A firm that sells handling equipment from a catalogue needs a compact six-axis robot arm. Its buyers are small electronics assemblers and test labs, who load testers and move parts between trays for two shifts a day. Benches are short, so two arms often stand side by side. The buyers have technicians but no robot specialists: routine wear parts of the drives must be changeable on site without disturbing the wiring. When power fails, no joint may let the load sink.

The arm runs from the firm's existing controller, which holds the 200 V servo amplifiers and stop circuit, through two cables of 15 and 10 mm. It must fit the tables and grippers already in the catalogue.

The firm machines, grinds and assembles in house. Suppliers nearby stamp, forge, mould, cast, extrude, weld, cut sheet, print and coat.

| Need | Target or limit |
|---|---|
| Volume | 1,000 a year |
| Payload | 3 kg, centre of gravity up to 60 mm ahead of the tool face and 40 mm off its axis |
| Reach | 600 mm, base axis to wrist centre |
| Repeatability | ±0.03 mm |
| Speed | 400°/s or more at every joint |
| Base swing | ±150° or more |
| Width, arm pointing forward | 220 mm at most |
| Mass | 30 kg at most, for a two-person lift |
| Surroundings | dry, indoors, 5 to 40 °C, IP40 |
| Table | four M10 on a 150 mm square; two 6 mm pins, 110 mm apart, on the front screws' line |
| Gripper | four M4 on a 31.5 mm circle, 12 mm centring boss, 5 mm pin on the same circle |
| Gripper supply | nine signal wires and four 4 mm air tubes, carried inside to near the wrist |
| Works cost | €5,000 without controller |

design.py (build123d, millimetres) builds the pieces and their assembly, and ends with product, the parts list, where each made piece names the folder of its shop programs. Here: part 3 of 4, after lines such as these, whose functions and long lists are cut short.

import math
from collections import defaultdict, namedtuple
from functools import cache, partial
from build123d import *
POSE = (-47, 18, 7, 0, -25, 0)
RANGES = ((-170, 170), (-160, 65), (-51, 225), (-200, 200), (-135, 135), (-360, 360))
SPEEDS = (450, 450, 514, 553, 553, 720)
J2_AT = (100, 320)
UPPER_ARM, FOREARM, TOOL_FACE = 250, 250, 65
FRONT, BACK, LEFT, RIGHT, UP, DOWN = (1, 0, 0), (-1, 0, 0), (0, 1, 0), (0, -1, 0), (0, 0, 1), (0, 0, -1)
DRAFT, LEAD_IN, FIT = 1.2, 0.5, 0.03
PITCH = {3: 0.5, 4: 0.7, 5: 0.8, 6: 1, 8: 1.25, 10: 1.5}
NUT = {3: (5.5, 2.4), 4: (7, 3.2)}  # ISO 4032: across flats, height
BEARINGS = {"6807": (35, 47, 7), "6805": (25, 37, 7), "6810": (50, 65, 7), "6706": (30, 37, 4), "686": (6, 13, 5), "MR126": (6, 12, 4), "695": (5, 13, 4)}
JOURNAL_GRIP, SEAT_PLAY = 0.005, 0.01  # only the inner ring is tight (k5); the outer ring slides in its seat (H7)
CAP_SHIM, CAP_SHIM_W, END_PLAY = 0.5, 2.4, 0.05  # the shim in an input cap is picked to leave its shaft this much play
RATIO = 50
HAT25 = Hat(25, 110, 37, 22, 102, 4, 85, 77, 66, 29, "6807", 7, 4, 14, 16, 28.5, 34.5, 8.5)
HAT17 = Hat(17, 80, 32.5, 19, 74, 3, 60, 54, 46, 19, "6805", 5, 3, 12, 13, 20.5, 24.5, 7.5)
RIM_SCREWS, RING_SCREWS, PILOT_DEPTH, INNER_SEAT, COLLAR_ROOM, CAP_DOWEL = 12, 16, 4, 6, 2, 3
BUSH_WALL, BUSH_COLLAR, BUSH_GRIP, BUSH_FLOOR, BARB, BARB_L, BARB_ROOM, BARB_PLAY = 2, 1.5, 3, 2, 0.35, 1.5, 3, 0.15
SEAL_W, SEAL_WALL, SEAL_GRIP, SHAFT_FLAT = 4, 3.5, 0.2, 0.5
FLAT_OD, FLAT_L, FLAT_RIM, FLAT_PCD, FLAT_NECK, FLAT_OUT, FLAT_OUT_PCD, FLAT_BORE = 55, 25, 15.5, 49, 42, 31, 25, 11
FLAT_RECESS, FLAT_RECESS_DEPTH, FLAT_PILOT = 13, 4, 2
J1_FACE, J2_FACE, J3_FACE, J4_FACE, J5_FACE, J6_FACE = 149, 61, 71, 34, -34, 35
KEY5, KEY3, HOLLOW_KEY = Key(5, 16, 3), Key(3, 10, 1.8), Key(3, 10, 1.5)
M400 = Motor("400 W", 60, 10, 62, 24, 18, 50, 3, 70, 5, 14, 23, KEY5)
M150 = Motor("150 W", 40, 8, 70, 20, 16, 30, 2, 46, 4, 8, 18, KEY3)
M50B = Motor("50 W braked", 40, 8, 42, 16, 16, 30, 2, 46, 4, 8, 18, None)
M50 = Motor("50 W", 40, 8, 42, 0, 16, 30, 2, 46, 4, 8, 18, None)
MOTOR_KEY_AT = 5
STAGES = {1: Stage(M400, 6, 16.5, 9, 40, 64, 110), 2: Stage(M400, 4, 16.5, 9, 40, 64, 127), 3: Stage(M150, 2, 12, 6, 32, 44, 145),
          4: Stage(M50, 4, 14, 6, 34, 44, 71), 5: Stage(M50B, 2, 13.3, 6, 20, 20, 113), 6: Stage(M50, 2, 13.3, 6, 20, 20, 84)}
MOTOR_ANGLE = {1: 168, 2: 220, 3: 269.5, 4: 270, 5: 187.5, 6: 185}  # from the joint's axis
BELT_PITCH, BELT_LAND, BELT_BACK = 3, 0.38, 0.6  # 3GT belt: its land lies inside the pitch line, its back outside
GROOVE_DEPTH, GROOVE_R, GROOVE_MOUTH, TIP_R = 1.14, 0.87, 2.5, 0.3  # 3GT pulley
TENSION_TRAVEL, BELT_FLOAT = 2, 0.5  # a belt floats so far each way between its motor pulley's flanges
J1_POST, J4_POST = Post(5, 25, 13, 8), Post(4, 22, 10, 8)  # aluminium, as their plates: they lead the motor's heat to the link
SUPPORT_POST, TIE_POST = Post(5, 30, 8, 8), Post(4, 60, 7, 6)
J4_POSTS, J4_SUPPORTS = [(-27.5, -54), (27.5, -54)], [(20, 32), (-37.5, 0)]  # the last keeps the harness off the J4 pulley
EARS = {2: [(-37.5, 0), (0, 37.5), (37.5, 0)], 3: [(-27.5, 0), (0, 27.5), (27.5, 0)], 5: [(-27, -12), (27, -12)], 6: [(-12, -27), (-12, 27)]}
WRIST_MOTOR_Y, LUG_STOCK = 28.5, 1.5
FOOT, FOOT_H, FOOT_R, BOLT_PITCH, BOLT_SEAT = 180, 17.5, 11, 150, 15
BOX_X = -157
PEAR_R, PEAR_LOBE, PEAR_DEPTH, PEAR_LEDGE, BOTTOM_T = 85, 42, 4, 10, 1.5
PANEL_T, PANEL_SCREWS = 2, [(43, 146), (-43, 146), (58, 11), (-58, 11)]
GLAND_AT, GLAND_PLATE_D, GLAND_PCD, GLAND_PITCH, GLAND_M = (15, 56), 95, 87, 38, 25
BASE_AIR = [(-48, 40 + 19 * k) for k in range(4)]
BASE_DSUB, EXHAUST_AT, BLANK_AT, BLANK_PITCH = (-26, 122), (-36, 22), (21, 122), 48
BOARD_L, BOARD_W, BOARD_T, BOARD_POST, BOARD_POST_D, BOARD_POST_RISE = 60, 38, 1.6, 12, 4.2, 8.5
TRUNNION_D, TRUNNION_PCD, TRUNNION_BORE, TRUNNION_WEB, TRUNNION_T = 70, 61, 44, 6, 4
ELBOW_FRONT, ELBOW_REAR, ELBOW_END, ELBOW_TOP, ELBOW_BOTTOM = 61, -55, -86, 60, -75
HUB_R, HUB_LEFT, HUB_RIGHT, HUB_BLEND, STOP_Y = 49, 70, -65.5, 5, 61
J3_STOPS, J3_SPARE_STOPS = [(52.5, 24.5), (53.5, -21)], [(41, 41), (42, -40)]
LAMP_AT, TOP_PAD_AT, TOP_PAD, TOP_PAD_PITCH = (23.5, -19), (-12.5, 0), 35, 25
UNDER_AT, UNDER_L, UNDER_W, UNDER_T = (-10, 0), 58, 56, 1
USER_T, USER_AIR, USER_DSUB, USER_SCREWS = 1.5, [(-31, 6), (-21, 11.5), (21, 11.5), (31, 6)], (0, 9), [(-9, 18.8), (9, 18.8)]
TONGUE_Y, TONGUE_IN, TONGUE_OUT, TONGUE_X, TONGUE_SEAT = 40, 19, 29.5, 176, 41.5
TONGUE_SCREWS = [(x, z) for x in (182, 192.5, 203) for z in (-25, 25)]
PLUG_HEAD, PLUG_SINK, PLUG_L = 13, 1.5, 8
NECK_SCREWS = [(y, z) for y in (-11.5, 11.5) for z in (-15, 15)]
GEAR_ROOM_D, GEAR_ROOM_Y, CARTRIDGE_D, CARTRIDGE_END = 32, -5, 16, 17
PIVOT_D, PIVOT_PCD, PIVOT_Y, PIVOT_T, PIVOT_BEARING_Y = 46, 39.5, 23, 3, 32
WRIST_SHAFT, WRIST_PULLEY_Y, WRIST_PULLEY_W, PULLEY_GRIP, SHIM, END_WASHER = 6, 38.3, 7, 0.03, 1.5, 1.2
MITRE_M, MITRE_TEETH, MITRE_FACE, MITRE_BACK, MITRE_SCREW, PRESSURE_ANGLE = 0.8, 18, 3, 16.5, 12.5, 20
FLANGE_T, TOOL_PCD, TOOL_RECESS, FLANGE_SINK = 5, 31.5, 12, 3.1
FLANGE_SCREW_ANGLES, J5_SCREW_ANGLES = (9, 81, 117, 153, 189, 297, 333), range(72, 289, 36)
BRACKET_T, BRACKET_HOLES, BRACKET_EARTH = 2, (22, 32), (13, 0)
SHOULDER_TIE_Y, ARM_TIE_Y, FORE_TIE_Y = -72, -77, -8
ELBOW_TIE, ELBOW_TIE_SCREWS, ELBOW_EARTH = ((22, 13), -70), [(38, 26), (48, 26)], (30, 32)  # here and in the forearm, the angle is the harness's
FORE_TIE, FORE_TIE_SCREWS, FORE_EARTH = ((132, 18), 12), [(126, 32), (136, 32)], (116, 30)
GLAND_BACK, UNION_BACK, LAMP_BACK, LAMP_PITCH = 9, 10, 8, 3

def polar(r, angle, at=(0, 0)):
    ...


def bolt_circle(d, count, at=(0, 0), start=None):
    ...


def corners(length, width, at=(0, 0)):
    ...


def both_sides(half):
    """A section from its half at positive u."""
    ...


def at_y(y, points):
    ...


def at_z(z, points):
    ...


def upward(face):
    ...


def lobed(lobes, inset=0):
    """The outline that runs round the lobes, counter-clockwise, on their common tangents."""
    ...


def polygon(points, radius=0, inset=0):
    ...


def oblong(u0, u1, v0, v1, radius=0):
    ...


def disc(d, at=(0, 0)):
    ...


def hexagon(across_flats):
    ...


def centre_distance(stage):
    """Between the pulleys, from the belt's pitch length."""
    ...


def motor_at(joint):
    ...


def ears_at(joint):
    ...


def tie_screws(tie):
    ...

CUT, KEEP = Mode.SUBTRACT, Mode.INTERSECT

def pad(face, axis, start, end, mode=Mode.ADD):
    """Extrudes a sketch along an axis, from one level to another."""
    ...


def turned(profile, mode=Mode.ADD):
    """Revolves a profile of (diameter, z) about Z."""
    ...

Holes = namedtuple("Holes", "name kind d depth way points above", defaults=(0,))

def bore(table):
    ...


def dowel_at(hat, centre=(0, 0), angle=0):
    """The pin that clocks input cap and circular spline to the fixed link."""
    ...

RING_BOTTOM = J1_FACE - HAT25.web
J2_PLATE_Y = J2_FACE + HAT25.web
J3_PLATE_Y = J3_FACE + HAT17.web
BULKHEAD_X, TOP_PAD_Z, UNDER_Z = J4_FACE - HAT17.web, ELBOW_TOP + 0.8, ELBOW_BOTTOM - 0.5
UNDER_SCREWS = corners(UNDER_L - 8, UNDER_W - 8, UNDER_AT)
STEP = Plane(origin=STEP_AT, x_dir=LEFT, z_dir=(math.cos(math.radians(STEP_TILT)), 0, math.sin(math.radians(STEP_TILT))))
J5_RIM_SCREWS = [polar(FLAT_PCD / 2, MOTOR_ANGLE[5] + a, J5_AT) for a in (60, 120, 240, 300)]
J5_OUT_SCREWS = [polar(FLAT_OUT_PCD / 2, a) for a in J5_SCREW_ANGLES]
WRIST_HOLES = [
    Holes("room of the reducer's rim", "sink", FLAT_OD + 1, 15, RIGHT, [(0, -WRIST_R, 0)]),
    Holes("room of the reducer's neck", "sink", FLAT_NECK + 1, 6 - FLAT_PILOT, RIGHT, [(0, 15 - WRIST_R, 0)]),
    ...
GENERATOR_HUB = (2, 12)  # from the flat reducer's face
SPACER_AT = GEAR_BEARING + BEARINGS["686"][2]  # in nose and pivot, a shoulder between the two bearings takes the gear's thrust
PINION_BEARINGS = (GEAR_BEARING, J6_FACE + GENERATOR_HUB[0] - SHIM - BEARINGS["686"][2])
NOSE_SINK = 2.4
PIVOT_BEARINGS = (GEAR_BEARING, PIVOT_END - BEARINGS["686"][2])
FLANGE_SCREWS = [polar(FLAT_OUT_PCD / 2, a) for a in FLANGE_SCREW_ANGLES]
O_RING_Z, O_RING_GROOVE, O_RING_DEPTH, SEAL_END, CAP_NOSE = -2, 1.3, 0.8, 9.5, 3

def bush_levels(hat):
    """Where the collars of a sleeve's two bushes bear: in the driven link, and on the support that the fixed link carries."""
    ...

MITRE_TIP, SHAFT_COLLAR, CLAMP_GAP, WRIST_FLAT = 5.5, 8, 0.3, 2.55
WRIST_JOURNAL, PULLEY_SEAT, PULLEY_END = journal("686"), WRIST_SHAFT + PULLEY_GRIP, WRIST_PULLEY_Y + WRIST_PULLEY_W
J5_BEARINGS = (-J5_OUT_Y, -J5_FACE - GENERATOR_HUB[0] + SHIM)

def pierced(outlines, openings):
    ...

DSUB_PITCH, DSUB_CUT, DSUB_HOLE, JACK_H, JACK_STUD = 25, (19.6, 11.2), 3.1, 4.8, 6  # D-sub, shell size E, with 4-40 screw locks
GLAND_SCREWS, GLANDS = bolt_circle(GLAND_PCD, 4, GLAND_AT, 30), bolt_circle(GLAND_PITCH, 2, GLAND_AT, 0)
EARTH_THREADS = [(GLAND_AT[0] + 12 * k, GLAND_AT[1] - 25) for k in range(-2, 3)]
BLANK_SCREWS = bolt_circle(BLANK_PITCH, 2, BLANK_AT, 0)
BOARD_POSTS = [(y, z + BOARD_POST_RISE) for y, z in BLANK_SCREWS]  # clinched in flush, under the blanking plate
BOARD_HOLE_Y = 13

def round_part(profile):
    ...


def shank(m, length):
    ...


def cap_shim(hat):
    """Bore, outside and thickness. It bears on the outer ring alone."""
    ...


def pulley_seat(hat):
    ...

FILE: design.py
def tip_diameter(teeth):
    return teeth * BELT_PITCH / math.pi - 2 * BELT_LAND


def pulley_outline(teeth):
    """3GT grooves: a round root, flared flanks and rounded tips. A tooth lies on X."""
    r = tip_diameter(teeth) / 2
    spread, lobes = math.degrees(GROOVE_MOUTH / 2 / (r - TIP_R)), []
    for k in range(teeth):
        a = 360 * (k + 0.5) / teeth
        lobes += [(*polar(r - TIP_R, a - spread), TIP_R), (*polar(r - GROOVE_DEPTH + GROOVE_R, a), -GROOVE_R), (*polar(r - TIP_R, a + spread), TIP_R)]
    return lobed(lobes)


# A pulley's hub, beside the belt's track: its two set screws are M(m) and lie at z
Hub = namedtuple("Hub", "bore d z width m key")


def motor_hub(stage):
    motor, flange = stage.motor, stage.belt_at - stage.width / 2 - 1.5
    m = motor.m - 1
    return Hub(motor.shaft, motor.shaft + (12 if motor.key else 8), flange - (m + 2) / 2, m + 2, m, motor.key)


def driven_hub(hat):
    return Hub(pulley_seat(hat), pulley_seat(hat) + 12, (hat.hub_at + hat.end) / 2, hat.end - hat.hub_at, hat.m, HOLLOW_KEY)


def add_hub(hub):
    pad(disc(hub.d), "z", hub.z - hub.width / 2, hub.z + hub.width / 2)
    pad(disc(hub.bore), "z", 0, 40, CUT)
    for axis in "xy":
        pad(disc(hub.m, (0, hub.z)), axis, 0, hub.d, CUT)
    if hub.key:
        pad(oblong(hub.key.depth - hub.key.size - hub.bore / 2 - 0.2, 0, -hub.key.size / 2, hub.key.size / 2), "z", 0, 40, CUT)

def make_motor_pulley(stage, blind=False):
    """Flanged, in the motor's coordinates. A blind bore stops on the shaft's end, and so sets the belt's track."""
    half, motor = stage.width / 2 + BELT_FLOAT, stage.motor
    with BuildPart() as pulley:
        pad(pulley_outline(stage.small), "z", stage.belt_at - half, stage.belt_at + half)
        for sense in (1, -1):
            pad(disc(tip_diameter(stage.small) + 3.6), "z", stage.belt_at + sense * half, stage.belt_at + sense * (half + 1))
        add_hub(motor_hub(stage))
        if blind:
            end, boss = motor.shaft_l, motor.shaft + 6
            turned([(motor.shaft, end - 1), (boss, end - 1), (boss, end + 1.5), (3, end + 1.5), (3, end), (motor.shaft, end)])
    return pulley.part


def make_driven_pulley(stage, hat):
    """In the reducer's coordinates."""
    with BuildPart() as pulley:
        pad(pulley_outline(stage.large), "z", hat.pulley_at, hat.hub_at)
        add_hub(driven_hub(hat))
    return pulley.part


def make_wrist_pulley():
    with BuildPart() as pulley:
        pad(pulley_outline(STAGES[5].large), "z", 0, WRIST_PULLEY_W)
        Hole(WRIST_SHAFT / 2)
    return pulley.part


def belt_point(stage, s, h):
    """The point s along the belt, from the far side of the driven pulley, and h outside the pitch line."""
    r1, r2, span = stage.large * BELT_PITCH / math.tau, stage.small * BELT_PITCH / math.tau, centre_distance(stage)
    lean, length = math.asin((r1 - r2) / span), stage.teeth * BELT_PITCH
    s %= length
    s, side = (s, 1) if s < length / 2 else (length - s, -1)
    run = s - r1 * (math.pi / 2 + lean)
    if run < 0:
        return -(r1 + h) * math.cos(s / r1), side * (r1 + h) * math.sin(s / r1)
    if run < span * math.cos(lean):
        return (r1 + h) * math.sin(lean) + run * math.cos(lean), side * ((r1 + h) * math.cos(lean) - run * math.sin(lean))
    return span + (r2 + h) * math.cos((length / 2 - s) / r2), side * (r2 + h) * math.sin((length / 2 - s) / r2)


def make_belt(stage):
    p, flank = BELT_PITCH, [(0.96, 0.03), (0.72, -0.62), (0.28, -1.03)]
    tooth = [(sense * s, h - BELT_LAND) for sense in (-1, 1) for s, h in flank[::-sense]]
    inside = Wire.make_polygon([belt_point(stage, k * p + s, h) for k in range(stage.teeth) for s, h in tooth])
    back = lobed([(0, 0, stage.large * p / math.tau), (centre_distance(stage), 0, stage.small * p / math.tau)], -BELT_BACK)
    with BuildPart() as belt:
        pad(Face(back.outer_wire(), [inside]), "z", -stage.width / 2, stage.width / 2)
    return belt.part


def tooth_angle(module, teeth, backlash, r):
    """Half the angle that an involute tooth takes up at a radius."""
    alpha, pitch_r = math.radians(PRESSURE_ANGLE), module * teeth / 2
    there = math.acos(min(pitch_r * math.cos(alpha) / r, 1))
    return math.degrees((module * math.pi / 2 - backlash) / (2 * pitch_r) + math.tan(alpha) - alpha - math.tan(there) + there)


def make_mitre_gear():
    """The cone's apex is the origin, and a tooth lies on X."""
    r, root2 = MITRE_M * MITRE_TEETH / 2, math.sqrt(2)
    heights = [h * MITRE_M for h in (-1.25, -0.5, 0, 0.5, 1)]
    flank = [((r + h / root2) / (r - h / root2), root2 * tooth_angle(MITRE_M, MITRE_TEETH * root2, 0.08, r * root2 + h)) for h in heights]
    section = [polar(slope, 360 * k / MITRE_TEETH + sense * a) for k in range(MITRE_TEETH) for sense in (-1, 1) for slope, a in flank[::-sense]]
    toe = r - MITRE_FACE / root2
    with BuildPart() as gear:
        add(Solid.make_loft([Wire.make_polygon([(x * z, y * z, z) for x, y in section]) for z in (toe - 2, r + 2)], ruled=True))
        turned([(0, MITRE_TIP + 0.2), (4 * toe - 2 * MITRE_TIP - 0.4, MITRE_TIP + 0.2), (2 * toe + 3, toe - 1.5), (2 * r + 3, r - 1.5), (12.4, 2 * r - 6.2), (0, 2 * r - 6.2)], KEEP)
        pad(disc(12), "z", r + 0.8, MITRE_BACK)
        pad(disc(WRIST_JOURNAL + SEAT_PLAY), "z", 0, MITRE_BACK, CUT)
        for axis in "xy":
            pad(disc(3, (0, MITRE_SCREW)), axis, 0, 7, CUT)
    return gear.part


# Each of the controller's two cables passes a gland, whose nut squeezes a seal onto its jacket, and ends in plugs inside the base.
CABLE_D = {"power": 15, "signal": 10}
GLAND_NECK, GLAND_BORE, GLAND_NUT_AT, GLAND_END = 30, 20, 12, 38.5
GLAND_NECK_END, GLAND_SEAL_D, GLAND_SEAL_AT, GLAND_CONE = 26, 25, 16, (30, 35)


def gland_hexagon():
    return upward((hexagon(33.4) & disc(36)).face())


def make_gland_body():
    with BuildPart() as body:
        turned([(0, -GLAND_BACK), (GLAND_M, -GLAND_BACK), (GLAND_M, 0), (GLAND_NECK, 0), (GLAND_NECK, GLAND_NECK_END), (0, GLAND_NECK_END)])
        pad(gland_hexagon(), "z", 0, 4.5)
        pad(disc(GLAND_BORE), "z", -GLAND_BACK, GLAND_SEAL_AT, CUT)
        pad(disc(GLAND_SEAL_D), "z", GLAND_SEAL_AT, GLAND_NECK_END, CUT)
    return body.part


def make_gland_nut():
    with BuildPart() as nut:
        turned([(0, GLAND_NUT_AT), (35.5, GLAND_NUT_AT), (35.5, 15), (33, 15), (33, 33), (31, 36.5), (26, GLAND_END), (0, GLAND_END)])
        pad(gland_hexagon(), "z", 15, 31)
        turned([(0, GLAND_NUT_AT), (GLAND_NECK, GLAND_NUT_AT), (GLAND_NECK, GLAND_CONE[0]), (GLAND_SEAL_D, GLAND_CONE[0]),
                (GLAND_BORE, GLAND_CONE[1]), (GLAND_BORE, GLAND_END), (0, GLAND_END)], CUT)
    return nut.part


def make_gland_seal(d):
    """As squeezed onto its cable."""
    return round_part([(d, GLAND_SEAL_AT), (GLAND_SEAL_D, GLAND_SEAL_AT), (GLAND_SEAL_D, GLAND_CONE[0]), (GLAND_BORE, GLAND_CONE[1]), (d, GLAND_CONE[1])])


def make_panel_nut(m, across_flats, height):
    with BuildPart() as nut:
        pad(hexagon(across_flats), "z", 0, height)
        Hole(m / 2)
    return nut.part


def make_jack_screw():
    with BuildPart() as jack:
        pad(hexagon(4.75), "z", 0, JACK_H)
        pad(disc(2.85), "z", 1, JACK_H, CUT)
        turned(shank(3, JACK_STUD) + [(0, 0)])
    return jack.part


def make_grease_plug():
    with BuildPart() as plug:
        turned(shank(8, PLUG_L) + [(PLUG_HEAD, 0), (PLUG_HEAD, 1.5), (PLUG_HEAD - 1, 2), (0, 2)])
        pad(hexagon(4), "z", -2, 2, CUT)
    return plug.part


def make_air_union():
    with BuildPart() as union:
        turned([(0, -UNION_BACK), (12, -UNION_BACK), (12, 11), (10.5, 11), (10.5, 18), (0, 18)])
        pad(hexagon(15), "z", 0, 4)
        turned([(0, -UNION_BACK), (4, -UNION_BACK), (4, 0), (2.5, 0), (2.5, 6), (4, 6), (4, 18), (0, 18)], CUT)
    return union.part


def make_exhaust_plug():
    with BuildPart() as plug:
        turned([(0, -8), (12, -8), (12, 0), (22, 0), (22, 2), (17, 3), (17, 5), (0, 5)])
        pad(hexagon(6), "z", 1, 5, CUT)
    return plug.part


def make_air_fitting():
    with BuildPart() as fitting:
        turned([(0, 0), (7.8, 0), (7.8, 10), (6, 10), (6, 11), (7.4, 11), (7.4, 12), (0, 12)])
        pad(hexagon(8), "z", 0, 4)
        turned([(0, 0), (5, 0), (5, 4.5), (2.5, 4.5), (2.5, 5.5), (4, 5.5), (4, 12), (0, 12)], CUT)
    return fitting.part


AIR_MOUTH = (0, -10, -7.5)


def make_air_elbow():
    _, leg, depth = AIR_MOUTH
    with BuildPart() as elbow:
        pad(polygon(corners(7, 7), 2.5), "z", 0, depth - 3.6)
        pad(disc(5), "z", 0, 5)
        pad(disc(6.8, (0, depth)), "y", 0, leg)
        pad(disc(2.5), "z", 5, depth, CUT)
        pad(disc(4, (0, depth)), "y", 1.5, leg, CUT)
    return elbow.part


DSUB_FLANGE, DSUB_BACK = 0.8, 5


def make_dsub_socket():
    with BuildPart() as socket:
        pad(pierced([polygon(corners(30.8, 12.5), 1)], [disc(DSUB_HOLE, p) for p in bolt_circle(DSUB_PITCH, 2, start=0)]), "z", 0, DSUB_FLANGE)
        pad(polygon(both_sides([(7.2, -3.95), (8.6, 3.95)]), 2), "z", DSUB_FLANGE, DSUB_FLANGE + 6)
        pad(polygon(corners(19.2, 10.8), 2), "z", 0, -DSUB_BACK)
        bore([Holes("contacts", "sink", 1.1, 4, UP, at_z(DSUB_FLANGE + 6, DSUB_PINS))])
    return socket.part


DSUB_PINS = [(2.77 * (2 - k), 1.42) for k in range(5)] + [(2.77 * (1.5 - k), -1.42) for k in range(4)]
DSUB_SHELL_TAGS = [(8, -1.42), (-8, -1.42)]


def make_lamp_holder():
    return round_part([(0, -LAMP_BACK), (8, -LAMP_BACK), (8, 0), (14, 0), (14, 6.5), (0, 6.5)])


def make_lamp_lens():
    with BuildPart() as lens:
        pad(disc(12.5), "z", 6.5, 13.5)
        fillet(lens.edges().sort_by(Axis.Z)[-1], 5.5)
        for r, z in (polar(5.5, angle, (0.75, 8)) for angle in (10, 28, 46)):  # rings that spread the light
            with Locations((0, 0, z)):
                Torus(r, 0.3, mode=CUT)
    return lens.part


# ======== Frames

def frame(origin, z, x=None):
    return Plane(origin=origin, x_dir=x, z_dir=z).location


BASE = Rot(0, 0, -90)
SHOULDER = BASE * Rot(0, 0, POSE[0])
ARM = SHOULDER * Pos(J2_AT[0], 0, J2_AT[1]) * Rot(0, -POSE[1], 0)
ELBOW = ARM * Pos(0, 0, UPPER_ARM) * Rot(0, -POSE[2], 0)
FORE = ELBOW * Rot(POSE[3], 0, 0)
WRIST = FORE * Pos(FOREARM, 0, 0) * Rot(0, -POSE[4], 0)
TOOL = WRIST * Rot(POSE[5], 0, 0)
LINKS = {"base": BASE, "shoulder": SHOULDER, "upper arm": ARM, "elbow": ELBOW, "forearm": FORE, "wrist": WRIST, "flange": TOOL}
ALONG_X, ALONG_Y = Plane.YZ.location, frame((0, 0, 0), LEFT, FRONT)


def point(place, *at):
    return [round(v, 4) for v in (place * Pos(*at)).position]


def way(place, direction=UP):
    return [round(v, 7) for v in (place * Pos(*direction)).position - place.position]


# ======== Parts list

PAINT, STAINLESS = "#d9dbd9 paint", "stainless steel"
pieces = {}


def made(material, finish, *names):
    pieces.update({name: {"folder": name.lower().replace(" ", "_"), "material": material, "finish": finish} for name in names})


def bought(name, article, material, finish, grams=None, threads=()):
    pieces[name] = {"bought": article, "material": material, "finish": finish}
    pieces[name].update({key: value for key, value in (("grams", grams), ("threads", threads)) if value})


def thread(d, start, end, male=False, pitch=None):
    return {"male": male, "d": d, "pitch": pitch or PITCH[d], "from": list(start), "to": list(end)}


def threads(d, points, start, end, **more):
    return [thread(d, (*p, start), (*p, end), **more) for p in points]


def hub_threads(m, bore, d, z):
    return [thread(m, (*polar(bore / 2, a), z), (*polar(d / 2, a), z)) for a in (0, 90)]


def bought_pulley(name, kind, teeth, hub, blind=False):
    bought(f"{name} {teeth}", f"{kind} 3GT, {teeth} teeth, anodised, bore {hub.bore}" + ", blind" * blind + ", keyway" * bool(hub.key), "aluminium 6061", "aluminium",
           threads=hub_threads(hub.m, hub.bore, hub.d, hub.z))


CENTRE = [(0, 0)]
made("aluminium A356", PAINT, "Base", "Shoulder", "Upper arm", "Elbow", "Forearm")
made("aluminium 6061-T6", PAINT, "Forearm cheek")
made("ABS", "#d3d6d6 plastic", "Left shoulder cover", "Right shoulder cover", "Centre cover", "Arm cover", "Elbow cover", "Forearm cover")
made("steel C45", "nickel", "J1 ring")
made("aluminium 6061-T6", "aluminium", "Wrist housing", "Wrist nose", "Wrist pivot", "Input cap 25", "Input cap 17", "Trunnion")
made("stainless steel 303", STAINLESS, "Tool flange", "J5 pulley shaft", "J6 pulley shaft", "J6 gear shaft")
made("acetal (POM)", "white plastic", "J1 sleeve bush", "J4 sleeve bush")
made("aluminium 5052-H32", "aluminium", "J1 motor plate", "J4 motor plate")
made("steel DC01", "zinc steel", *(f"J{joint} motor plate" for joint in EARS), "J1 sleeve support", "J4 sleeve support", "Cable bracket", "Forearm bracket",
     "Elbow bracket", "Bottom plate", "Connector plate", "Gland plate", "Blanking plate")
made("stainless steel 304", STAINLESS, "Elbow plate", "User plate", "J1 sleeve", "J4 sleeve")
made("FR4", "green plastic", "Battery board")

for hat, torque, grams in ((HAT25, 51, (520, 580, 340)), (HAT17, 21, (260, 290, 170))):
    article = f"strain wave reducer, high-torque hollow hat unit size {hat.size} with crossed-roller bearing, {RATIO} to 1, {torque} N m"
    shaft = BEARINGS[hat.bearing][0]
    bought(f"Circular spline {hat.size}", article, "alloy steel", "grey steel", grams[0], threads(hat.m, bolt_circle(hat.ring_pcd, RING_SCREWS), 0, -2 * hat.m))
    bought(f"Flexspline {hat.size}", article, "alloy steel", "blackened steel", grams[1])
    bought(f"Wave generator {hat.size}", article, "alloy steel", "bright steel", grams[2])
    bought(f"Lip seal {hat.size}", f"shaft seal {shaft} x {shaft + 2 * SEAL_WALL:g} x {SEAL_W}", "rubber NBR", "black rubber", 3)
    bought(f"O-ring {hat.size}", f"ORING {hat.pilot - 1.5}x1", "rubber NBR", "black rubber")
    bought(f"Cap shim {hat.size}", "bearing shim {:g} x {:g} x {:g}, from a set in steps of 0.05".format(*cap_shim(hat)), "steel C45", "bright steel")
    bought(f"Dowel {CAP_DOWEL}x{hat.dowel}", f"ISO2338 {CAP_DOWEL}x{hat.dowel}", "alloy steel", "bright steel")
article = f"strain wave reducer, flat unit size 14 with crossed-roller bearing, {RATIO} to 1, 4.8 N m"
bought("Circular spline 14", article, "alloy steel", "grey steel", 215)
bought("Flexspline 14", article, "alloy steel", "bright steel", 85, threads(3, bolt_circle(FLAT_OUT_PCD, 10, start=0), -FLAT_L, 7 - FLAT_L))
bought("Wave generator 14", article, "alloy steel", "bright steel", 45)

for motor, torque, grams in ((M400, 1.27, (850, 300, 420, 60)), (M150, 0.48, (420, 140, 190, 30)), (M50B, 0.16, (230, 70, 160, 30)), (M50, 0.16, (230, 65, 0, 30))):
    article = f"AC servo motor {motor.name.removesuffix(' braked')}, 200 V, {torque} N m, 6000 rpm, 17-bit absolute encoder" + ", 24 V spring brake" * bool(motor.brake)
    bought(f"Stator {motor.name}", article, "electrical steel", "black paint", grams[0], threads(motor.m, bolt_circle(motor.pcd, 4), 0, 3 - 2 * motor.m))
    bought(f"Rotor {motor.name}", article, "alloy steel", "bright steel", grams[1])
    bought(f"Encoder {motor.name}", article, "PBT-GF30", "dark red plastic", grams[3])
    if motor.brake:
        bought(f"Brake {motor.name}", article, "mild steel", "grey steel", grams[2])

for joint, stage in STAGES.items():
    bought_pulley("Motor pulley", "flanged timing pulley", stage.small, motor_hub(stage), blind=joint > 4)
    bought(f"J{joint} belt", f"timing belt 3GT, {BELT_PITCH} mm pitch, {stage.width} wide, endless, {stage.teeth} teeth", "rubber", "black rubber")
    pieces[f"J{joint} belt"]["flexible"] = True
bought_pulley("Pulley", "timing pulley", STAGES[1].large, driven_hub(HAT25))
bought_pulley("Pulley", "timing pulley", STAGES[3].large, driven_hub(HAT17))
bought(f"Pulley {STAGES[5].large}", f"timing pulley 3GT, {STAGES[5].large} teeth, anodised, plain bore {WRIST_SHAFT} H7", "aluminium 6061", "aluminium")
for key in (KEY5, KEY3):
    bought(f"Key {key.size}x{key.length}", f"feather key with round ends, {key.size} x {key.size} x {key.length}, to DIN 6885 A", "steel C45", "bright steel")

for size, sizes in BEARINGS.items():
    article = f"BEARING {size}" if size == "6805" else "sealed ball bearing {}, {} x {} x {}".format(size, *sizes) + ", C3 play" * (sizes[0] <= WRIST_SHAFT)
    for ring in ("inner", "outer"):
        bought(f"Bearing {size} {ring}", article, "bearing steel", "bright steel")

for sizes, kind, material, finish in (((J1_POST, J4_POST), "aluminium", "aluminium 6061", "aluminium"), ((SUPPORT_POST, TIE_POST), "steel", "free-cutting steel", "zinc steel")):
    for m, length, across_flats, stud in sizes:
        bought(f"Post M{m}x{length}", f"{kind} hexagon standoff M{m} x {length} + {stud}, {across_flats} across flats", material, finish,
               threads=threads(m, CENTRE, length, length - 10) + threads(m, CENTRE, 0, -stud, male=True))
bought("Board standoff", f"STANDOFF M3x{BOARD_POST}", "free-cutting steel", "zinc steel")

bought("Mitre gear", f"mitre bevel gear, module {MITRE_M}, {MITRE_TEETH} teeth, hardened, bore {WRIST_SHAFT}", "hardened steel", "blackened steel",
       threads=hub_threads(3, WRIST_SHAFT, 12, MITRE_SCREW))
bought("Bearing spacer", "steel spacer 6.1 x 8 x 9", "mild steel", "bright steel")
bought("Gear shim", f"steel spacer 6.1 x 8 x {SHIM}", "mild steel", "bright steel")  # picked to set a gear's backlash or a wave generator's depth
bought("End washer", f"steel washer 3.2 x 8 x {END_WASHER}", "steel C45", "bright steel")
article = "cable gland M25 x 1.5 with strain relief, for cables of 9 to 18 mm"
bought("Gland body", article, "brass", "nickel", threads=threads(GLAND_M, CENTRE, 0, -GLAND_BACK, male=True, pitch=1.5)
       + threads(GLAND_NECK, CENTRE, 6, GLAND_NECK_END, male=True, pitch=1.5))
bought("Gland nut", article, "brass", "nickel", threads=threads(GLAND_NECK, CENTRE, GLAND_NUT_AT, GLAND_CONE[0], pitch=1.5))
for d in CABLE_D.values():
    bought(f"Gland seal {d}", article, "rubber NBR", "black rubber")
bought("Gland lock nut", "lock nut M25 x 1.5", "brass", "nickel", threads=threads(GLAND_M, CENTRE, 0, 4, pitch=1.5))
bought("Air union", "bulkhead push-in union for 4 mm tube, M12 x 1", "brass", "nickel", 18, threads(12, CENTRE, 0, -UNION_BACK, male=True, pitch=1))
bought("Exhaust plug", "blanking plug M12 x 1", "brass", "nickel", threads=threads(12, CENTRE, 0, -8, male=True, pitch=1))
bought("Union nut", "panel nut M12 x 1", "brass", "nickel", threads=threads(12, CENTRE, 0, 3, pitch=1))
bought("Air fitting", "push-in fitting for 4 mm tube, female M5, with gasket", "brass", "nickel", threads=threads(5, CENTRE, 0, 4.5))
bought("Air elbow", "swivel push-in elbow for 4 mm tube, male M5, with gasket", "brass", "nickel", threads=threads(5, CENTRE, 0, 5, male=True))
bought("User socket", "D-sub socket, 9 poles, solder cups", "mild steel", "blackened steel", 8)
bought("Jack screw", f"D-sub screw lock, 4-40 inside, stud M3 x {JACK_STUD}", "brass", "nickel", threads=threads(3, CENTRE, 0, -JACK_STUD, male=True))
for m in NUT:
    bought(f"Nut M{m}", f"ISO4032 M{m}", "stainless steel", STAINLESS)
bought("Lamp holder", "LED pilot lamp 24 V, amber, M8", "PA6", "black plastic", 3, threads(8, CENTRE, 0, -LAMP_BACK, male=True))
bought("Lamp lens", "LED pilot lamp 24 V, amber, M8", "PC", "#e0700f plastic", 1)
bought("Earth screw", "ISO7380 M3x5", "stainless steel", STAINLESS)
bought("Earth lock washer", "serrated lock washer DIN 6798 A 3.2", "stainless steel", STAINLESS)
bought("Earth stud", "ISO7380 M4x12", "stainless steel", STAINLESS)
bought("Stud lock washer", "serrated lock washer DIN 6798 A 4.3", "stainless steel", STAINLESS)
bought("Grease plug", "flanged socket screw plug M8, with sealing ring", "stainless steel", STAINLESS, threads=threads(8, CENTRE, 0, -PLUG_L, male=True))
# The foot bolts are M10 x 30 and go 15 deep into the table; that end is left off
bought("Foot bolt", "socket head cap screw M10, drawn down to the table's face", "bolt steel", "blackened steel",
       threads=[thread(10, (0, 0, 0), (0, 0, -BOLT_SEAT), male=True, pitch=1.5)])


# ======== Copies, and the order in which they go together

places, bodies = defaultdict(list), {link: [] for link in LINKS}
joins, joints, couples, drives, order = [], [], [], [], []
motors, wrist_pulleys, brackets, earths = {}, {}, {}, {}


def copy(piece, body, place):
    places[piece].append(place)
    bodies.setdefault(body, []).append(name := f"{piece}-{len(places[piece])}")
    return name


def put(steps, names, place=None, *moves):
    """One step. The moves lead from the copy's place outward, in the frame given."""
    step = {"put": names if isinstance(names, list) else [names]}
    if len(moves) == 1:
        step.update({"from": way(place, tuple(Vector(moves[0]).normalized())), "travel": round(Vector(moves[0]).length)})
    elif moves:
        step["path"] = [way(place, move) for move in moves]
    steps.append(step)
    return names


def fit(steps, piece, body, place, travel=0):
    """One copy that comes in along its own Z, from that far."""
    return put(steps, copy(piece, body, place), place, *[(0, 0, travel)] * bool(travel))


def group(name, steps):
    order.append({"group": name, "steps": steps})
    return "@" + name


def screws(steps, m, length, body, face, points, kind="Screw", sunk=0):
    """Screws whose heads bear on a face, which looks along its Z. All are plated alloy steel (cap screws 12.9), set with thread locker."""
    piece = f"{kind} M{m}x{length}"
    standard = {"Screw": "ISO4762", "Button screw": "ISO7380", "Set screw": "ISO4026"}[kind]
    pieces[piece] = {"bought": f"{standard} M{m}x{length}", "material": "alloy steel", "finish": "nickel"}
    return put(steps, [copy(piece, body, face * Pos(*p)) for p in points], face, (0, 0, length + sunk + 2))


def nuts(steps, m, body, face, points):
    return put(steps, [copy(f"Nut M{m}", body, face * Pos(*p)) for p in points], face, (0, 0, 10))


def set_screws(steps, m, length, body, hub, seats, z, *moves):
    """Two, at right angles; their tips bear at these distances from the axis."""
    for angle, seat in zip((0, 90), seats):
        side = hub * Rot(0, 0, angle)
        put(steps, screws([], m, length, body, side * frame((seat + length, 0, z), FRONT), CENTRE, "Set screw"), side, *moves)


def keyed_pulley(steps, piece, body, shaft, hub, key_at, travel, aside=8):
    if hub.key:
        key = copy(f"Key {hub.key.size}x{hub.key.length}", body, shaft * Pos(hub.key.depth - hub.bore / 2, 0, key_at))
        put(steps, key, shaft, (-hub.key.size, 0, 0), (0, 0, travel))
    pulley = fit(steps, piece, body, shaft, travel)
    set_screws(steps, hub.m, (hub.d - hub.bore) // 2, body, shaft, [hub.bore / 2 - SHAFT_FLAT] * 2, hub.z, (aside, 0, 0), (0, 0, travel))
    return pulley


def posts(steps, size, body, face, points, travel):
    for p in points:
        fit(steps, f"Post M{size.m}x{size.length}", body, face * Pos(*p), travel)


def side_screws(steps, m, length, body, y, points):
    """Screws at (x, z) in a link's left or right side."""
    face = LINKS[body] * frame((0, y, 0), LEFT if y > 0 else RIGHT, FRONT)
    return screws(steps, m, length, body, face, [(x, -z if y > 0 else z) for x, z in points])


def rear_face(link, x):
    return link * frame((x, 0, 0), BACK, RIGHT)


def from_rear(points):
    return [(-y, z) for y, z in points]


def under_face(link, z):
    return link * frame((0, 0, z), DOWN, FRONT)


def from_below(points):
    return [(x, -y) for x, y in points]


def above(place, z):
    return place * Pos(0, 0, z)


def below(place, z):
    """The same axis, looking the other way."""
    return under_face(place, z)


def bearing(steps, size, place, inner_body, outer_body, travel):
    rings = [copy(f"Bearing {size} inner", inner_body, place), copy(f"Bearing {size} outer", outer_body, place)]
    return put(steps, rings, place, (0, 0, travel))


def press(*pairs):
    joins.extend([a, b, "press"] for a, b in pairs)


def hinge(name, on, moves, place, axis=UP, **more):
    joints.append({"name": name, "type": "hinge", "on": on, "moves": moves, "at": point(place, 0, 0, 0), "axis": way(place, axis), **more})


def bearing_of(place, target):
    """The angle about a frame's Z at which a point of the product lies."""
    x, y, _ = (place.inverse() * Pos(*target)).position
    return math.degrees(math.atan2(y, x))


def clocked(axis, motor, teeth, near=0):
    """A driven pulley's place: in step with its belt, and with its set screw near that angle."""
    pitch = 360 / teeth
    tooth = bearing_of(axis, motor.position) + 180 + pitch / 2
    return axis * Rot(0, 0, tooth + pitch * round((near - tooth) / pitch))


for number, (on, moves, axis) in enumerate(zip(LINKS, list(LINKS)[1:], (UP, RIGHT, RIGHT, FRONT, RIGHT, FRONT))):
    hinge(f"J{number + 1}", on, moves, LINKS[moves], axis, range=[limit - POSE[number] for limit in RANGES[number]])

J1_PLATE_Z, J4_PLATE_X = RING_BOTTOM - J1_POST.length - STAGES[1].plate, BULKHEAD_X - J4_POST.length - STAGES[4].plate
# A motor's X points out of its sockets.
MOTOR_PLACES = {
    1: BASE * frame((*motor_at(1), J1_PLATE_Z), UP, (*polar(1, MOTOR_ANGLE[1] + 90), 0)),
    2: SHOULDER * frame(at_y(J2_PLATE_Y, [motor_at(2)])[0], LEFT, BACK),
    3: ARM * frame(at_y(J3_PLATE_Y, [motor_at(3)])[0], LEFT, DOWN),
    4: ELBOW * frame((J4_PLATE_X, *motor_at(4)), FRONT, UP),
    5: FORE * frame(at_y(-WRIST_MOTOR_Y, [motor_at(5)])[0], RIGHT, UP),
    6: FORE * frame(at_y(WRIST_MOTOR_Y, [motor_at(6)])[0], LEFT, UP)}
TORQUES = {1: (51, 127), 2: (51, 127), 3: (21, 44), 4: (7, 21), 5: (4.8, 12), 6: (4.8, 12)}  # the lesser of the reducer's rating and 70% of the motor's


def motor_unit(joint, link, plate_place):
    """A motor with its plate and pulley, built on the bench."""
    stage, place, body, steps = STAGES[joint], MOTOR_PLACES[joint], f"J{joint} rotor", []
    motor = stage.motor
    driven = LINKS[list(LINKS)[joint]].position
    turned_to = place * Rot(0, 0, bearing_of(place, driven) + 180 + 180 / stage.small * (1 - stage.teeth % 2))
    parts = {part: copy(f"{part} {motor.name}", link, place) for part in ["Stator", "Encoder"] + ["Brake"] * bool(motor.brake)}
    parts["Rotor"] = copy(f"Rotor {motor.name}", body, turned_to)
    put(steps, list(parts.values()))
    plate, pulley = [], []
    put(plate, copy(f"J{joint} motor plate", link, plate_place), place, (0, 0, 30))
    screws(plate, motor.m, stage.plate + 2 * motor.m - 4, link, above(place, stage.plate), bolt_circle(motor.pcd, 4), "Button screw" if joint in (1, 5) else "Screw")
    parts["Pulley"] = keyed_pulley(pulley, f"Motor pulley {stage.small}", body, turned_to, motor_hub(stage), MOTOR_KEY_AT, 30, aside=15)
    steps += pulley + plate if tip_diameter(stage.small) + 5 < motor.pilot else plate + pulley
    hinge(body, link, body, place)
    drives.append({"joint": f"J{joint}", "by": [parts["Stator"], parts["Rotor"]], "rated": TORQUES[joint][0], "peak": TORQUES[joint][1],
                   "speed": SPEEDS[joint - 1], "brake": bool(motor.brake), **({"with": "J5"} if joint == 6 else {})})
    motors[joint] = parts
    return group(f"J{joint} motor", steps)


def side_plate(link, joint, y):
    """Where the plate of a crosswise motor lies; y is its left face."""
    return link * frame(at_y(y, [motor_at(joint)])[0], RIGHT, FRONT)


def loop_belt(steps, joint, link, pulley, driver):
    place = above(MOTOR_PLACES[joint], STAGES[joint].belt_at)
    place = place * Rot(0, 0, bearing_of(place, LINKS[list(LINKS)[joint]].position) + 180) * Pos(-centre_distance(STAGES[joint]), 0, 0)
    steps.append({"put": [belt := copy(f"J{joint} belt", link, place)], "in_place": "threaded"})
    couples.append({"follows": f"J{joint} rotor", "drive": driver, "between": [motors[joint]["Pulley"], pulley], "belt": belt})


class HollowJoint:
    """One of J1 to J4. The reducer goes onto the driven link first, on liquid gasket; wave generator and cap follow through the fixed link."""

    def __init__(self, joint, hat, unit, screw_angle):
        self.joint, self.hat, self.body = joint, hat, f"J{joint} input"
        self.fixed, self.driven = list(LINKS)[joint - 1:joint + 1]
        self.output = LINKS[self.driven] * unit
        self.seat = self.output * Rot(0, 0, POSE[joint - 1])
        self.shaft = clocked(self.seat, MOTOR_PLACES[joint], STAGES[joint].large, screw_angle)

    def reducer(self, steps, casting, sleeved):
        hat = self.hat
        if sleeved:
            joins.append([fit(steps, f"J{self.joint} sleeve bush", self.driven, above(self.output, bush_levels(hat)[0]), 30), casting, "snap"])
        flexspline = copy(f"Flexspline {hat.size}", self.driven, self.output)
        self.generator = copy(f"Wave generator {hat.size}", self.body, self.shaft)
        put(steps, [copy(f"Circular spline {hat.size}", self.fixed, self.seat), flexspline], self.seat, (0, 0, 90))
        screws(steps, hat.m, hat.rim + 2 * hat.m, self.driven, above(self.output, hat.rim - hat.length), bolt_circle(hat.pcd, RIM_SCREWS))
        hinge(self.body, self.fixed, self.body, self.seat, DOWN)
        couples.append({"follows": self.body, "drive": f"J{self.joint}", "ratio": -RATIO, "between": [self.generator, flexspline], "unit": True})

    def cap_and_pulley(self, steps):
        """Both bearings are pressed onto the shaft on the bench; their outer rings lie between the driven link's shoulder and the shim on the cap's."""
        hat, bench = self.hat, []
        put(bench, self.generator)
        for place, link, travel in ((above(self.output, -hat.length - INNER_SEAT), self.driven, -20), (above(self.seat, -PILOT_DEPTH), self.fixed, 50)):
            press((bearing(bench, hat.bearing, place, self.body, link, travel)[0], self.generator))
        put(steps, group(f"J{self.joint} input shaft", bench), self.seat, (0, 0, 200))
        bench = []
        cap = fit(bench, f"Input cap {hat.size}", self.fixed, self.seat)
        dowel = fit(bench, f"Dowel {CAP_DOWEL}x{hat.dowel}", self.fixed, self.seat * Pos(*dowel_at(hat)[0], hat.web + hat.flange - hat.dowel), -20)
        seal = fit(bench, f"Lip seal {hat.size}", self.fixed, above(self.seat, SEAL_END - SEAL_W), -20)
        fit(bench, f"Cap shim {hat.size}", self.fixed, above(self.seat, BEARINGS[hat.bearing][2] + END_PLAY - PILOT_DEPTH), -20)
        fit(bench, f"O-ring {hat.size}", self.fixed, above(self.seat, O_RING_Z), -10)
        press((seal, cap), (dowel, cap))
        put(steps, group(f"J{self.joint} cap", bench), self.seat, (0, 0, 170))
        screws(steps, hat.m, 4 * hat.m, self.fixed, above(self.seat, hat.web + hat.flange), bolt_circle(hat.ring_pcd, RING_SCREWS))
        self.pulley = keyed_pulley(steps, f"Pulley {STAGES[self.joint].large}", self.body, self.shaft, driven_hub(hat), hat.pulley_at + LEAD_IN, 150)

    def belt(self, steps):
        loop_belt(steps, self.joint, self.fixed, self.pulley, self.body)

    def sleeve(self, steps, support_place):
        bench = []
        fit(steps, f"J{self.joint} sleeve", self.driven, self.output, 200)
        support = fit(bench, f"J{self.joint} sleeve support", self.fixed, support_place)
        joins.append([fit(bench, f"J{self.joint} sleeve bush", self.fixed, below(self.seat, bush_levels(self.hat)[1]), 20), support, "snap"])
        put(steps, group(f"J{self.joint} sleeve support", bench), self.seat, (0, 0, 130))


J1 = HollowJoint(1, HAT25, frame((0, 0, J1_FACE), DOWN, FRONT), 180)
J2 = HollowJoint(2, HAT25, frame((0, J2_FACE, 0), LEFT, FRONT), 140)
J3 = HollowJoint(3, HAT17, frame((0, J3_FACE, 0), LEFT, FRONT), 90)
J4 = HollowJoint(4, HAT17, frame((J4_FACE, 0, 0), BACK, RIGHT), 0)


def support_bearing(steps, link, fixed, y):
    return bearing(steps, "6810", LINKS[link] * frame((0, y, 0), LEFT, FRONT), fixed, link, -30)[0]


def trunnion(steps, link, centre, y, inner_ring):
    place = LINKS[link] * frame(at_y(y - TRUNNION_WEB, [centre])[0], LEFT, FRONT)
    press((inner_ring, fit(steps, "Trunnion", link, place, -40)))
    screws(steps, 4, 10, link, below(place, -TRUNNION_T), bolt_circle(TRUNNION_PCD, 6, start=0))


EARTH_WASHER, EARTH_LUG = 0.4, 0.8


def earth_screw(steps, name, link, place):
    """Takes the lug of the bonding wire."""
    fit(steps, "Earth lock washer", link, place, 10)
    earths[name] = fit(steps, "Earth screw", link, above(place, EARTH_WASHER + EARTH_LUG), 10), above(place, EARTH_WASHER)


def bracket(steps, name, link, face, tie):
    """A cable bracket on a bare face, in that face's coordinates."""
    place = face * Pos(*tie[0]) * Rot(0, 0, tie[1])
    brackets[name] = fit(steps, "Cable bracket", link, place, 80), place
    screws(steps, 4, 6, link, above(face, BRACKET_T), tie_screws(tie))
    earth_screw(steps, name, link, place * Pos(*BRACKET_EARTH, BRACKET_T))


def user_socket(steps, link, face, thickness):
    fit(steps, "User socket", link, face, 15)
    points = bolt_circle(DSUB_PITCH, 2, start=0)
    put(steps, [copy("Jack screw", link, face * Pos(*p, DSUB_FLANGE)) for p in points], face, (0, 0, 15))
    nuts(steps, 3, link, below(face, -thickness), points)


def mitre_gear(steps, body, place):
    fit(steps, "Gear shim", body, above(place, MITRE_BACK), -20)
    gear = fit(steps, "Mitre gear", body, place, -20)
    set_screws(steps, 3, 3, body, place, (WRIST_FLAT, WRIST_JOURNAL / 2), MITRE_SCREW, (5, 0, 0))
    return gear


def pulley_shaft(joint, body, place):
    steps = []
    shaft = fit(steps, f"J{joint} pulley shaft", body, place)
    wrist_pulleys[joint] = fit(steps, f"Pulley {STAGES[joint].large}", body, above(place, WRIST_PULLEY_Y), 15)
    press((wrist_pulleys[joint], shaft))
    return shaft, group(f"J{joint} pulley shaft", steps)


def flat_generator(steps, body, shaft):
    fit(steps, "Gear shim", body, above(shaft, -GENERATOR_HUB[0]), -40)
    return fit(steps, "Wave generator 14", body, shaft, -40)


def end_screw(steps, body, face):
    fit(steps, "End washer", body, face, 20)
    screws(steps, 3, 8, body, above(face, END_WASHER), CENTRE, "Button screw")


def flat_reducer(steps, joint, fixed, driven, seat, output, generator):
    """Goes over its wave generator, on liquid gasket."""
    parts = [copy("Circular spline 14", fixed, seat), copy("Flexspline 14", driven, output)]
    put(steps, parts, seat, (0, 0, -40))
    couples.append({"follows": f"J{joint} input", "drive": f"J{joint}", "ratio": -RATIO, "between": [generator, parts[1]], "unit": True})

def build_wrist():
    across = clocked(FORE * frame((FOREARM, 0, 0), LEFT, FRONT), MOTOR_PLACES[6], STAGES[6].large)
    along = WRIST * ALONG_X * Rot(0, 0, bearing_of(across, point(WRIST, 10, 0, 0)) - 180 / MITRE_TEETH)
    j5_shaft = clocked(FORE * frame((FOREARM, 0, 0), RIGHT, FRONT), MOTOR_PLACES[5], STAGES[5].large)
    hinge("J5 input", "forearm", "J5 input", j5_shaft)
    hinge("J6 input", "wrist", "J6 input", along)
    hinge("J6 pulley", "wrist", "J6 pulley", across)

    steps = []  # the pivot, with the J6 pulley and its gear
    fit(steps, "Wrist pivot", "wrist", WRIST * ALONG_Y)
    rings = [bearing(steps, "686", above(across, PIVOT_BEARINGS[0]), "J6 pulley", "wrist", -20)]
    fit(steps, "Bearing spacer", "J6 pulley", above(across, SPACER_AT), 30)
    rings.append(bearing(steps, "686", above(across, PIVOT_BEARINGS[1]), "J6 pulley", "wrist", 30))
    shaft, shaft_unit = pulley_shaft(6, "J6 pulley", across)
    put(steps, shaft_unit, across, (0, 0, 40))
    press(*((inner, shaft) for inner, _ in rings))
    wheel = mitre_gear(steps, "J6 pulley", across)
    pivot_unit = group("wrist pivot", steps)

    steps = []  # the nose, with the J6 gear shaft
    shaft = fit(steps, "J6 gear shaft", "J6 input", along)
    rings = [bearing(steps, "686", above(along, PINION_BEARINGS[1]), "J6 input", "wrist", 25)]
    shaft_unit, steps = group("J6 gear shaft", steps), []
    fit(steps, "Wrist nose", "wrist", WRIST * ALONG_X)
    put(steps, shaft_unit, along, (0, 0, 60))
    rings.append(bearing(steps, "686", above(along, PINION_BEARINGS[0]), "J6 input", "wrist", -25))
    press(*((inner, shaft) for inner, _ in rings))
    pinion = mitre_gear(steps, "J6 input", along)
    nose_unit = group("wrist nose", steps)

    steps = []  # the loose cheek, with the J5 reducer; its shaft runs in the cheek and in the reducer's output
    fit(steps, "Forearm cheek", "forearm", FORE)
    rings = [bearing(steps, "MR126", above(j5_shaft, J5_BEARINGS[1]), "J5 input", "forearm", -20)]
    shaft, shaft_unit = pulley_shaft(5, "J5 input", j5_shaft)
    put(steps, shaft_unit, j5_shaft, (0, 0, 40))
    generator = flat_generator(steps, "J5 input", above(j5_shaft, -J5_FACE))
    fit(steps, "Bearing spacer", "J5 input", above(j5_shaft, J5_BEARINGS[0] + FLAT_RECESS_DEPTH), -20)
    seat = FORE * frame((FOREARM, J5_FACE, 0), RIGHT, FRONT) * Rot(0, 0, MOTOR_ANGLE[5] + 30)
    flat_reducer(steps, 5, "forearm", "wrist", seat, WRIST * frame((0, J5_FACE, 0), RIGHT, FRONT), generator)
    screws(steps, 3, 20, "forearm", FORE * frame((0, J5_FACE + FLAT_RIM, 0), LEFT, FRONT), from_below(J5_RIM_SCREWS))
    rings.append(bearing(steps, "695", above(j5_shaft, J5_BEARINGS[0]), "J5 input", "wrist", -20))
    press(*((inner, shaft) for inner, _ in rings))
    end_screw(steps, "J5 input", below(j5_shaft, J5_BEARINGS[0]))
    cheek_unit = group("forearm cheek", steps)

    steps = []
    fit(steps, "Wrist housing", "wrist", WRIST)
    fit(steps, "Grease plug", "wrist", WRIST * frame(WRIST_HOLES[-1].points[0], BACK), 20)
    put(steps, cheek_unit, WRIST, (0, -40, 0))
    screws(steps, 3, 8, "wrist", above(WRIST * ALONG_Y, GEAR_ROOM_Y), from_below(J5_OUT_SCREWS))
    put(steps, nose_unit, WRIST, (40, 0, 0))
    screws(steps, 4, 8, "wrist", above(WRIST * ALONG_X, J6_FACE - NOSE_SINK), NECK_SCREWS, "Button screw")
    put(steps, pivot_unit, WRIST, (0, 40, 0))
    screws(steps, 3, 8, "wrist", above(WRIST * ALONG_Y, PIVOT_Y + PIVOT_T), bolt_circle(PIVOT_PCD, 4))
    output = below(TOOL * ALONG_X * Rot(0, 0, FLANGE_SCREW_ANGLES[0]), J6_FACE)
    generator = flat_generator(steps, "J6 input", below(along, J6_FACE))
    end_screw(steps, "J6 input", above(along, J6_FACE + GENERATOR_HUB[1]))
    flat_reducer(steps, 6, "wrist", "flange", below(WRIST * ALONG_X, J6_FACE), output, generator)
    couples.append({"follows": "J6 pulley", "drive": "J6 input", "ratio": -1, "between": [wheel, pinion]})
    screws(steps, 3, 20, "wrist", above(WRIST * ALONG_X, J6_FACE + FLAT_RIM), bolt_circle(FLAT_PCD, 6))
    fit(steps, "Tool flange", "flange", TOOL * ALONG_X, 20)
    screws(steps, 3, 6, "flange", above(TOOL * ALONG_X, TOOL_FACE - FLANGE_SINK), FLANGE_SCREWS)
    press((bearing(steps, "6706", FORE * frame((FOREARM, PIVOT_BEARING_Y, 0), LEFT), "wrist", "forearm", 20)[0], "Wrist pivot-1"))
    return group("wrist", steps)


USER_FACE = FORE * STEP.location


def user_panel(steps):
    """Its socket is soldered to its lead on the bench."""
    bench = []
    fit(bench, "User plate", "forearm", USER_FACE)
    user_socket(bench, "forearm", USER_FACE * Pos(*USER_DSUB, USER_T), USER_T)
    put(steps, group("user panel", bench), USER_FACE, (0, 0, 20))
    screws(steps, 3, 6, "forearm", above(USER_FACE, USER_T), USER_SCREWS)
    for u, v in sorted(USER_AIR, key=lambda p: abs(p[0])):
        put(steps, copy("Air elbow", "forearm", USER_FACE * Pos(u, v)), USER_FACE, (0, 0, -5.3), (0, -v - 12, 0), (math.copysign(40, u), 0, 0))
        fit(steps, "Air fitting", "forearm", USER_FACE * Pos(u, v, USER_T), 15)


def build_forearm():
    steps = []
    casting = fit(steps, "Forearm", "forearm", FORE)
    J4.reducer(steps, casting, sleeved=True)
    put(steps, build_wrist(), FORE, (0, -100, 0))
    screws(steps, 3, 6, "forearm", FORE * frame((0, -TONGUE_SEAT, 0), RIGHT, FRONT), TONGUE_SCREWS, "Button screw")
    put(steps, motor_unit(5, "forearm", side_plate(FORE, 5, -WRIST_MOTOR_Y)), FORE, (0, 0, 4), (0, -110, 0))
    side_screws(steps, 3, 8, "forearm", -WRIST_MOTOR_Y - STAGES[5].plate, ears_at(5))
    loop_belt(steps, 5, "forearm", wrist_pulleys[5], "J5 input")
    put(steps, motor_unit(6, "forearm", side_plate(FORE, 6, WRIST_MOTOR_Y + STAGES[6].plate)), FORE, (0, 100, 0))
    side_screws(steps, 3, 8, "forearm", WRIST_MOTOR_Y + STAGES[6].plate, ears_at(6))
    loop_belt(steps, 6, "forearm", wrist_pulleys[6], "J6 pulley")
    face = FORE * frame((0, FORE_TIE_Y, 0), RIGHT, FRONT)
    fit(steps, "Forearm bracket", "forearm", face, 50)
    screws(steps, 4, 6, "forearm", above(face, BRACKET_T), FORE_TIE_SCREWS)
    earth_screw(steps, "forearm", "forearm", face * Pos(*FORE_EARTH, BRACKET_T))
    return group("forearm", steps)


LAMP = ELBOW * Pos(*LAMP_AT, ELBOW_TOP - 2)


def build_elbow():
    steps = []
    casting = fit(steps, "Elbow", "elbow", ELBOW)
    put(steps, build_forearm(), ELBOW, (80, 0, 0))
    J4.cap_and_pulley(steps)
    posts(steps, J4_POST, "elbow", rear_face(ELBOW, BULKHEAD_X), from_rear(J4_POSTS + J4_SUPPORTS), 100)
    put(steps, motor_unit(4, "elbow", ELBOW * Pos(J4_PLATE_X, *motor_at(4)) * ALONG_X), ELBOW, (0, 0, 1), (-100, 0, 0))
    screws(steps, 4, 12, "elbow", rear_face(ELBOW, J4_PLATE_X), from_rear(J4_POSTS))
    J4.belt(steps)
    support_x = BULKHEAD_X - J4_POST.length - BUSH_GRIP
    J4.sleeve(steps, ELBOW * Pos(support_x, 0, 0) * ALONG_X)
    screws(steps, 4, 10, "elbow", rear_face(ELBOW, support_x), from_rear(J4_SUPPORTS))
    J3.reducer(steps, casting, sleeved=False)
    inner_ring = support_bearing(steps, "elbow", "upper arm", HUB_RIGHT)
    fit(steps, "Elbow bracket", "elbow", ELBOW * Pos(ELBOW_REAR - BRACKET_T, 0, 0) * ALONG_X, -50)
    face = rear_face(ELBOW, ELBOW_REAR - BRACKET_T)
    screws(steps, 4, 6, "elbow", face, from_rear(ELBOW_TIE_SCREWS))
    earth_screw(steps, "elbow", "elbow", face * Pos(*from_rear([ELBOW_EARTH])[0]))
    put(steps, [copy("Lamp holder", "elbow", LAMP), copy("Lamp lens", "elbow", LAMP)], LAMP, (0, 0, 20))
    side_screws(steps, 8, 10, "elbow", STOP_Y, J3_STOPS)
    fit(steps, "Elbow plate", "elbow", under_face(ELBOW, UNDER_Z), 20)
    screws(steps, 3, 5, "elbow", under_face(ELBOW, UNDER_Z - UNDER_T), UNDER_SCREWS, "Button screw")
    return group("elbow", steps), inner_ring


PANEL_IN, PANEL_OUT = BASE * Pos(BOX_X, 0, 0) * ALONG_X, rear_face(BASE, BOX_X - PANEL_T)
EARTH_STUDS = {"supply": EARTH_THREADS[3], "panel": EARTH_THREADS[1]}  # one for the incoming earth, one for the bonding wire


def build_panel():
    steps = []
    plate = fit(steps, "Connector plate", "base", above(PANEL_IN, -PANEL_T))
    press(*((fit(steps, "Board standoff", "base", PANEL_IN * Pos(*p, -PANEL_T), -20), plate) for p in BOARD_POSTS))
    fit(steps, "Gland plate", "base", above(PANEL_IN, -2 * PANEL_T), -20)
    screws(steps, 4, 8, "base", above(PANEL_OUT, PANEL_T), from_rear(GLAND_SCREWS), "Button screw")
    nuts(steps, 4, "base", PANEL_IN, GLAND_SCREWS)
    for name, (y, z) in EARTH_STUDS.items():  # a nut of its own locks each stud under its lug
        stud, lug = fit(steps, "Earth stud", "base", PANEL_OUT * Pos(-y, z, PANEL_T), 15), PANEL_IN * Pos(y, z, EARTH_WASHER + NUT[4][1] - PANEL_T)
        fit(steps, "Stud lock washer", "base", PANEL_IN * Pos(y, z, -PANEL_T), 15)
        nuts(steps, 4, "base", above(lug, -NUT[4][1]), CENTRE)
        nuts(steps, 4, "base", above(lug, EARTH_LUG), CENTRE)
        earths[name] = stud, lug
    for d, (y, z) in zip(CABLE_D.values(), GLANDS):
        place = PANEL_OUT * Pos(-y, z, PANEL_T)
        put(steps, [copy(piece, "base", place) for piece in ("Gland body", f"Gland seal {d}", "Gland nut")], place, (0, 0, 20))
        fit(steps, "Gland lock nut", "base", PANEL_IN * Pos(y, z, -PANEL_T), 20)
    for y, z in BASE_AIR + [EXHAUST_AT]:
        fit(steps, "Air union" if (y, z) in BASE_AIR else "Exhaust plug", "base", PANEL_OUT * Pos(-y, z), 20)
        fit(steps, "Union nut", "base", PANEL_IN * Pos(y, z), 20)
    user_socket(steps, "base", PANEL_OUT * Pos(*from_rear([BASE_DSUB])[0]), PANEL_T)
    fit(steps, "Blanking plate", "base", above(PANEL_IN, -PANEL_T - BOTTOM_T), -20)
    screws(steps, 3, 6, "base", above(PANEL_OUT, BOTTOM_T), from_rear(BLANK_SCREWS))
    fit(steps, "Battery board", "base", PANEL_IN * Pos(BLANK_AT[0], BOARD_POSTS[0][1] - BOARD_HOLE_Y, BOARD_POST - PANEL_T), 20)
    screws(steps, 3, 6, "base", above(PANEL_IN, BOARD_POST - PANEL_T + BOARD_T), BOARD_POSTS)
    return group("connector panel", steps)
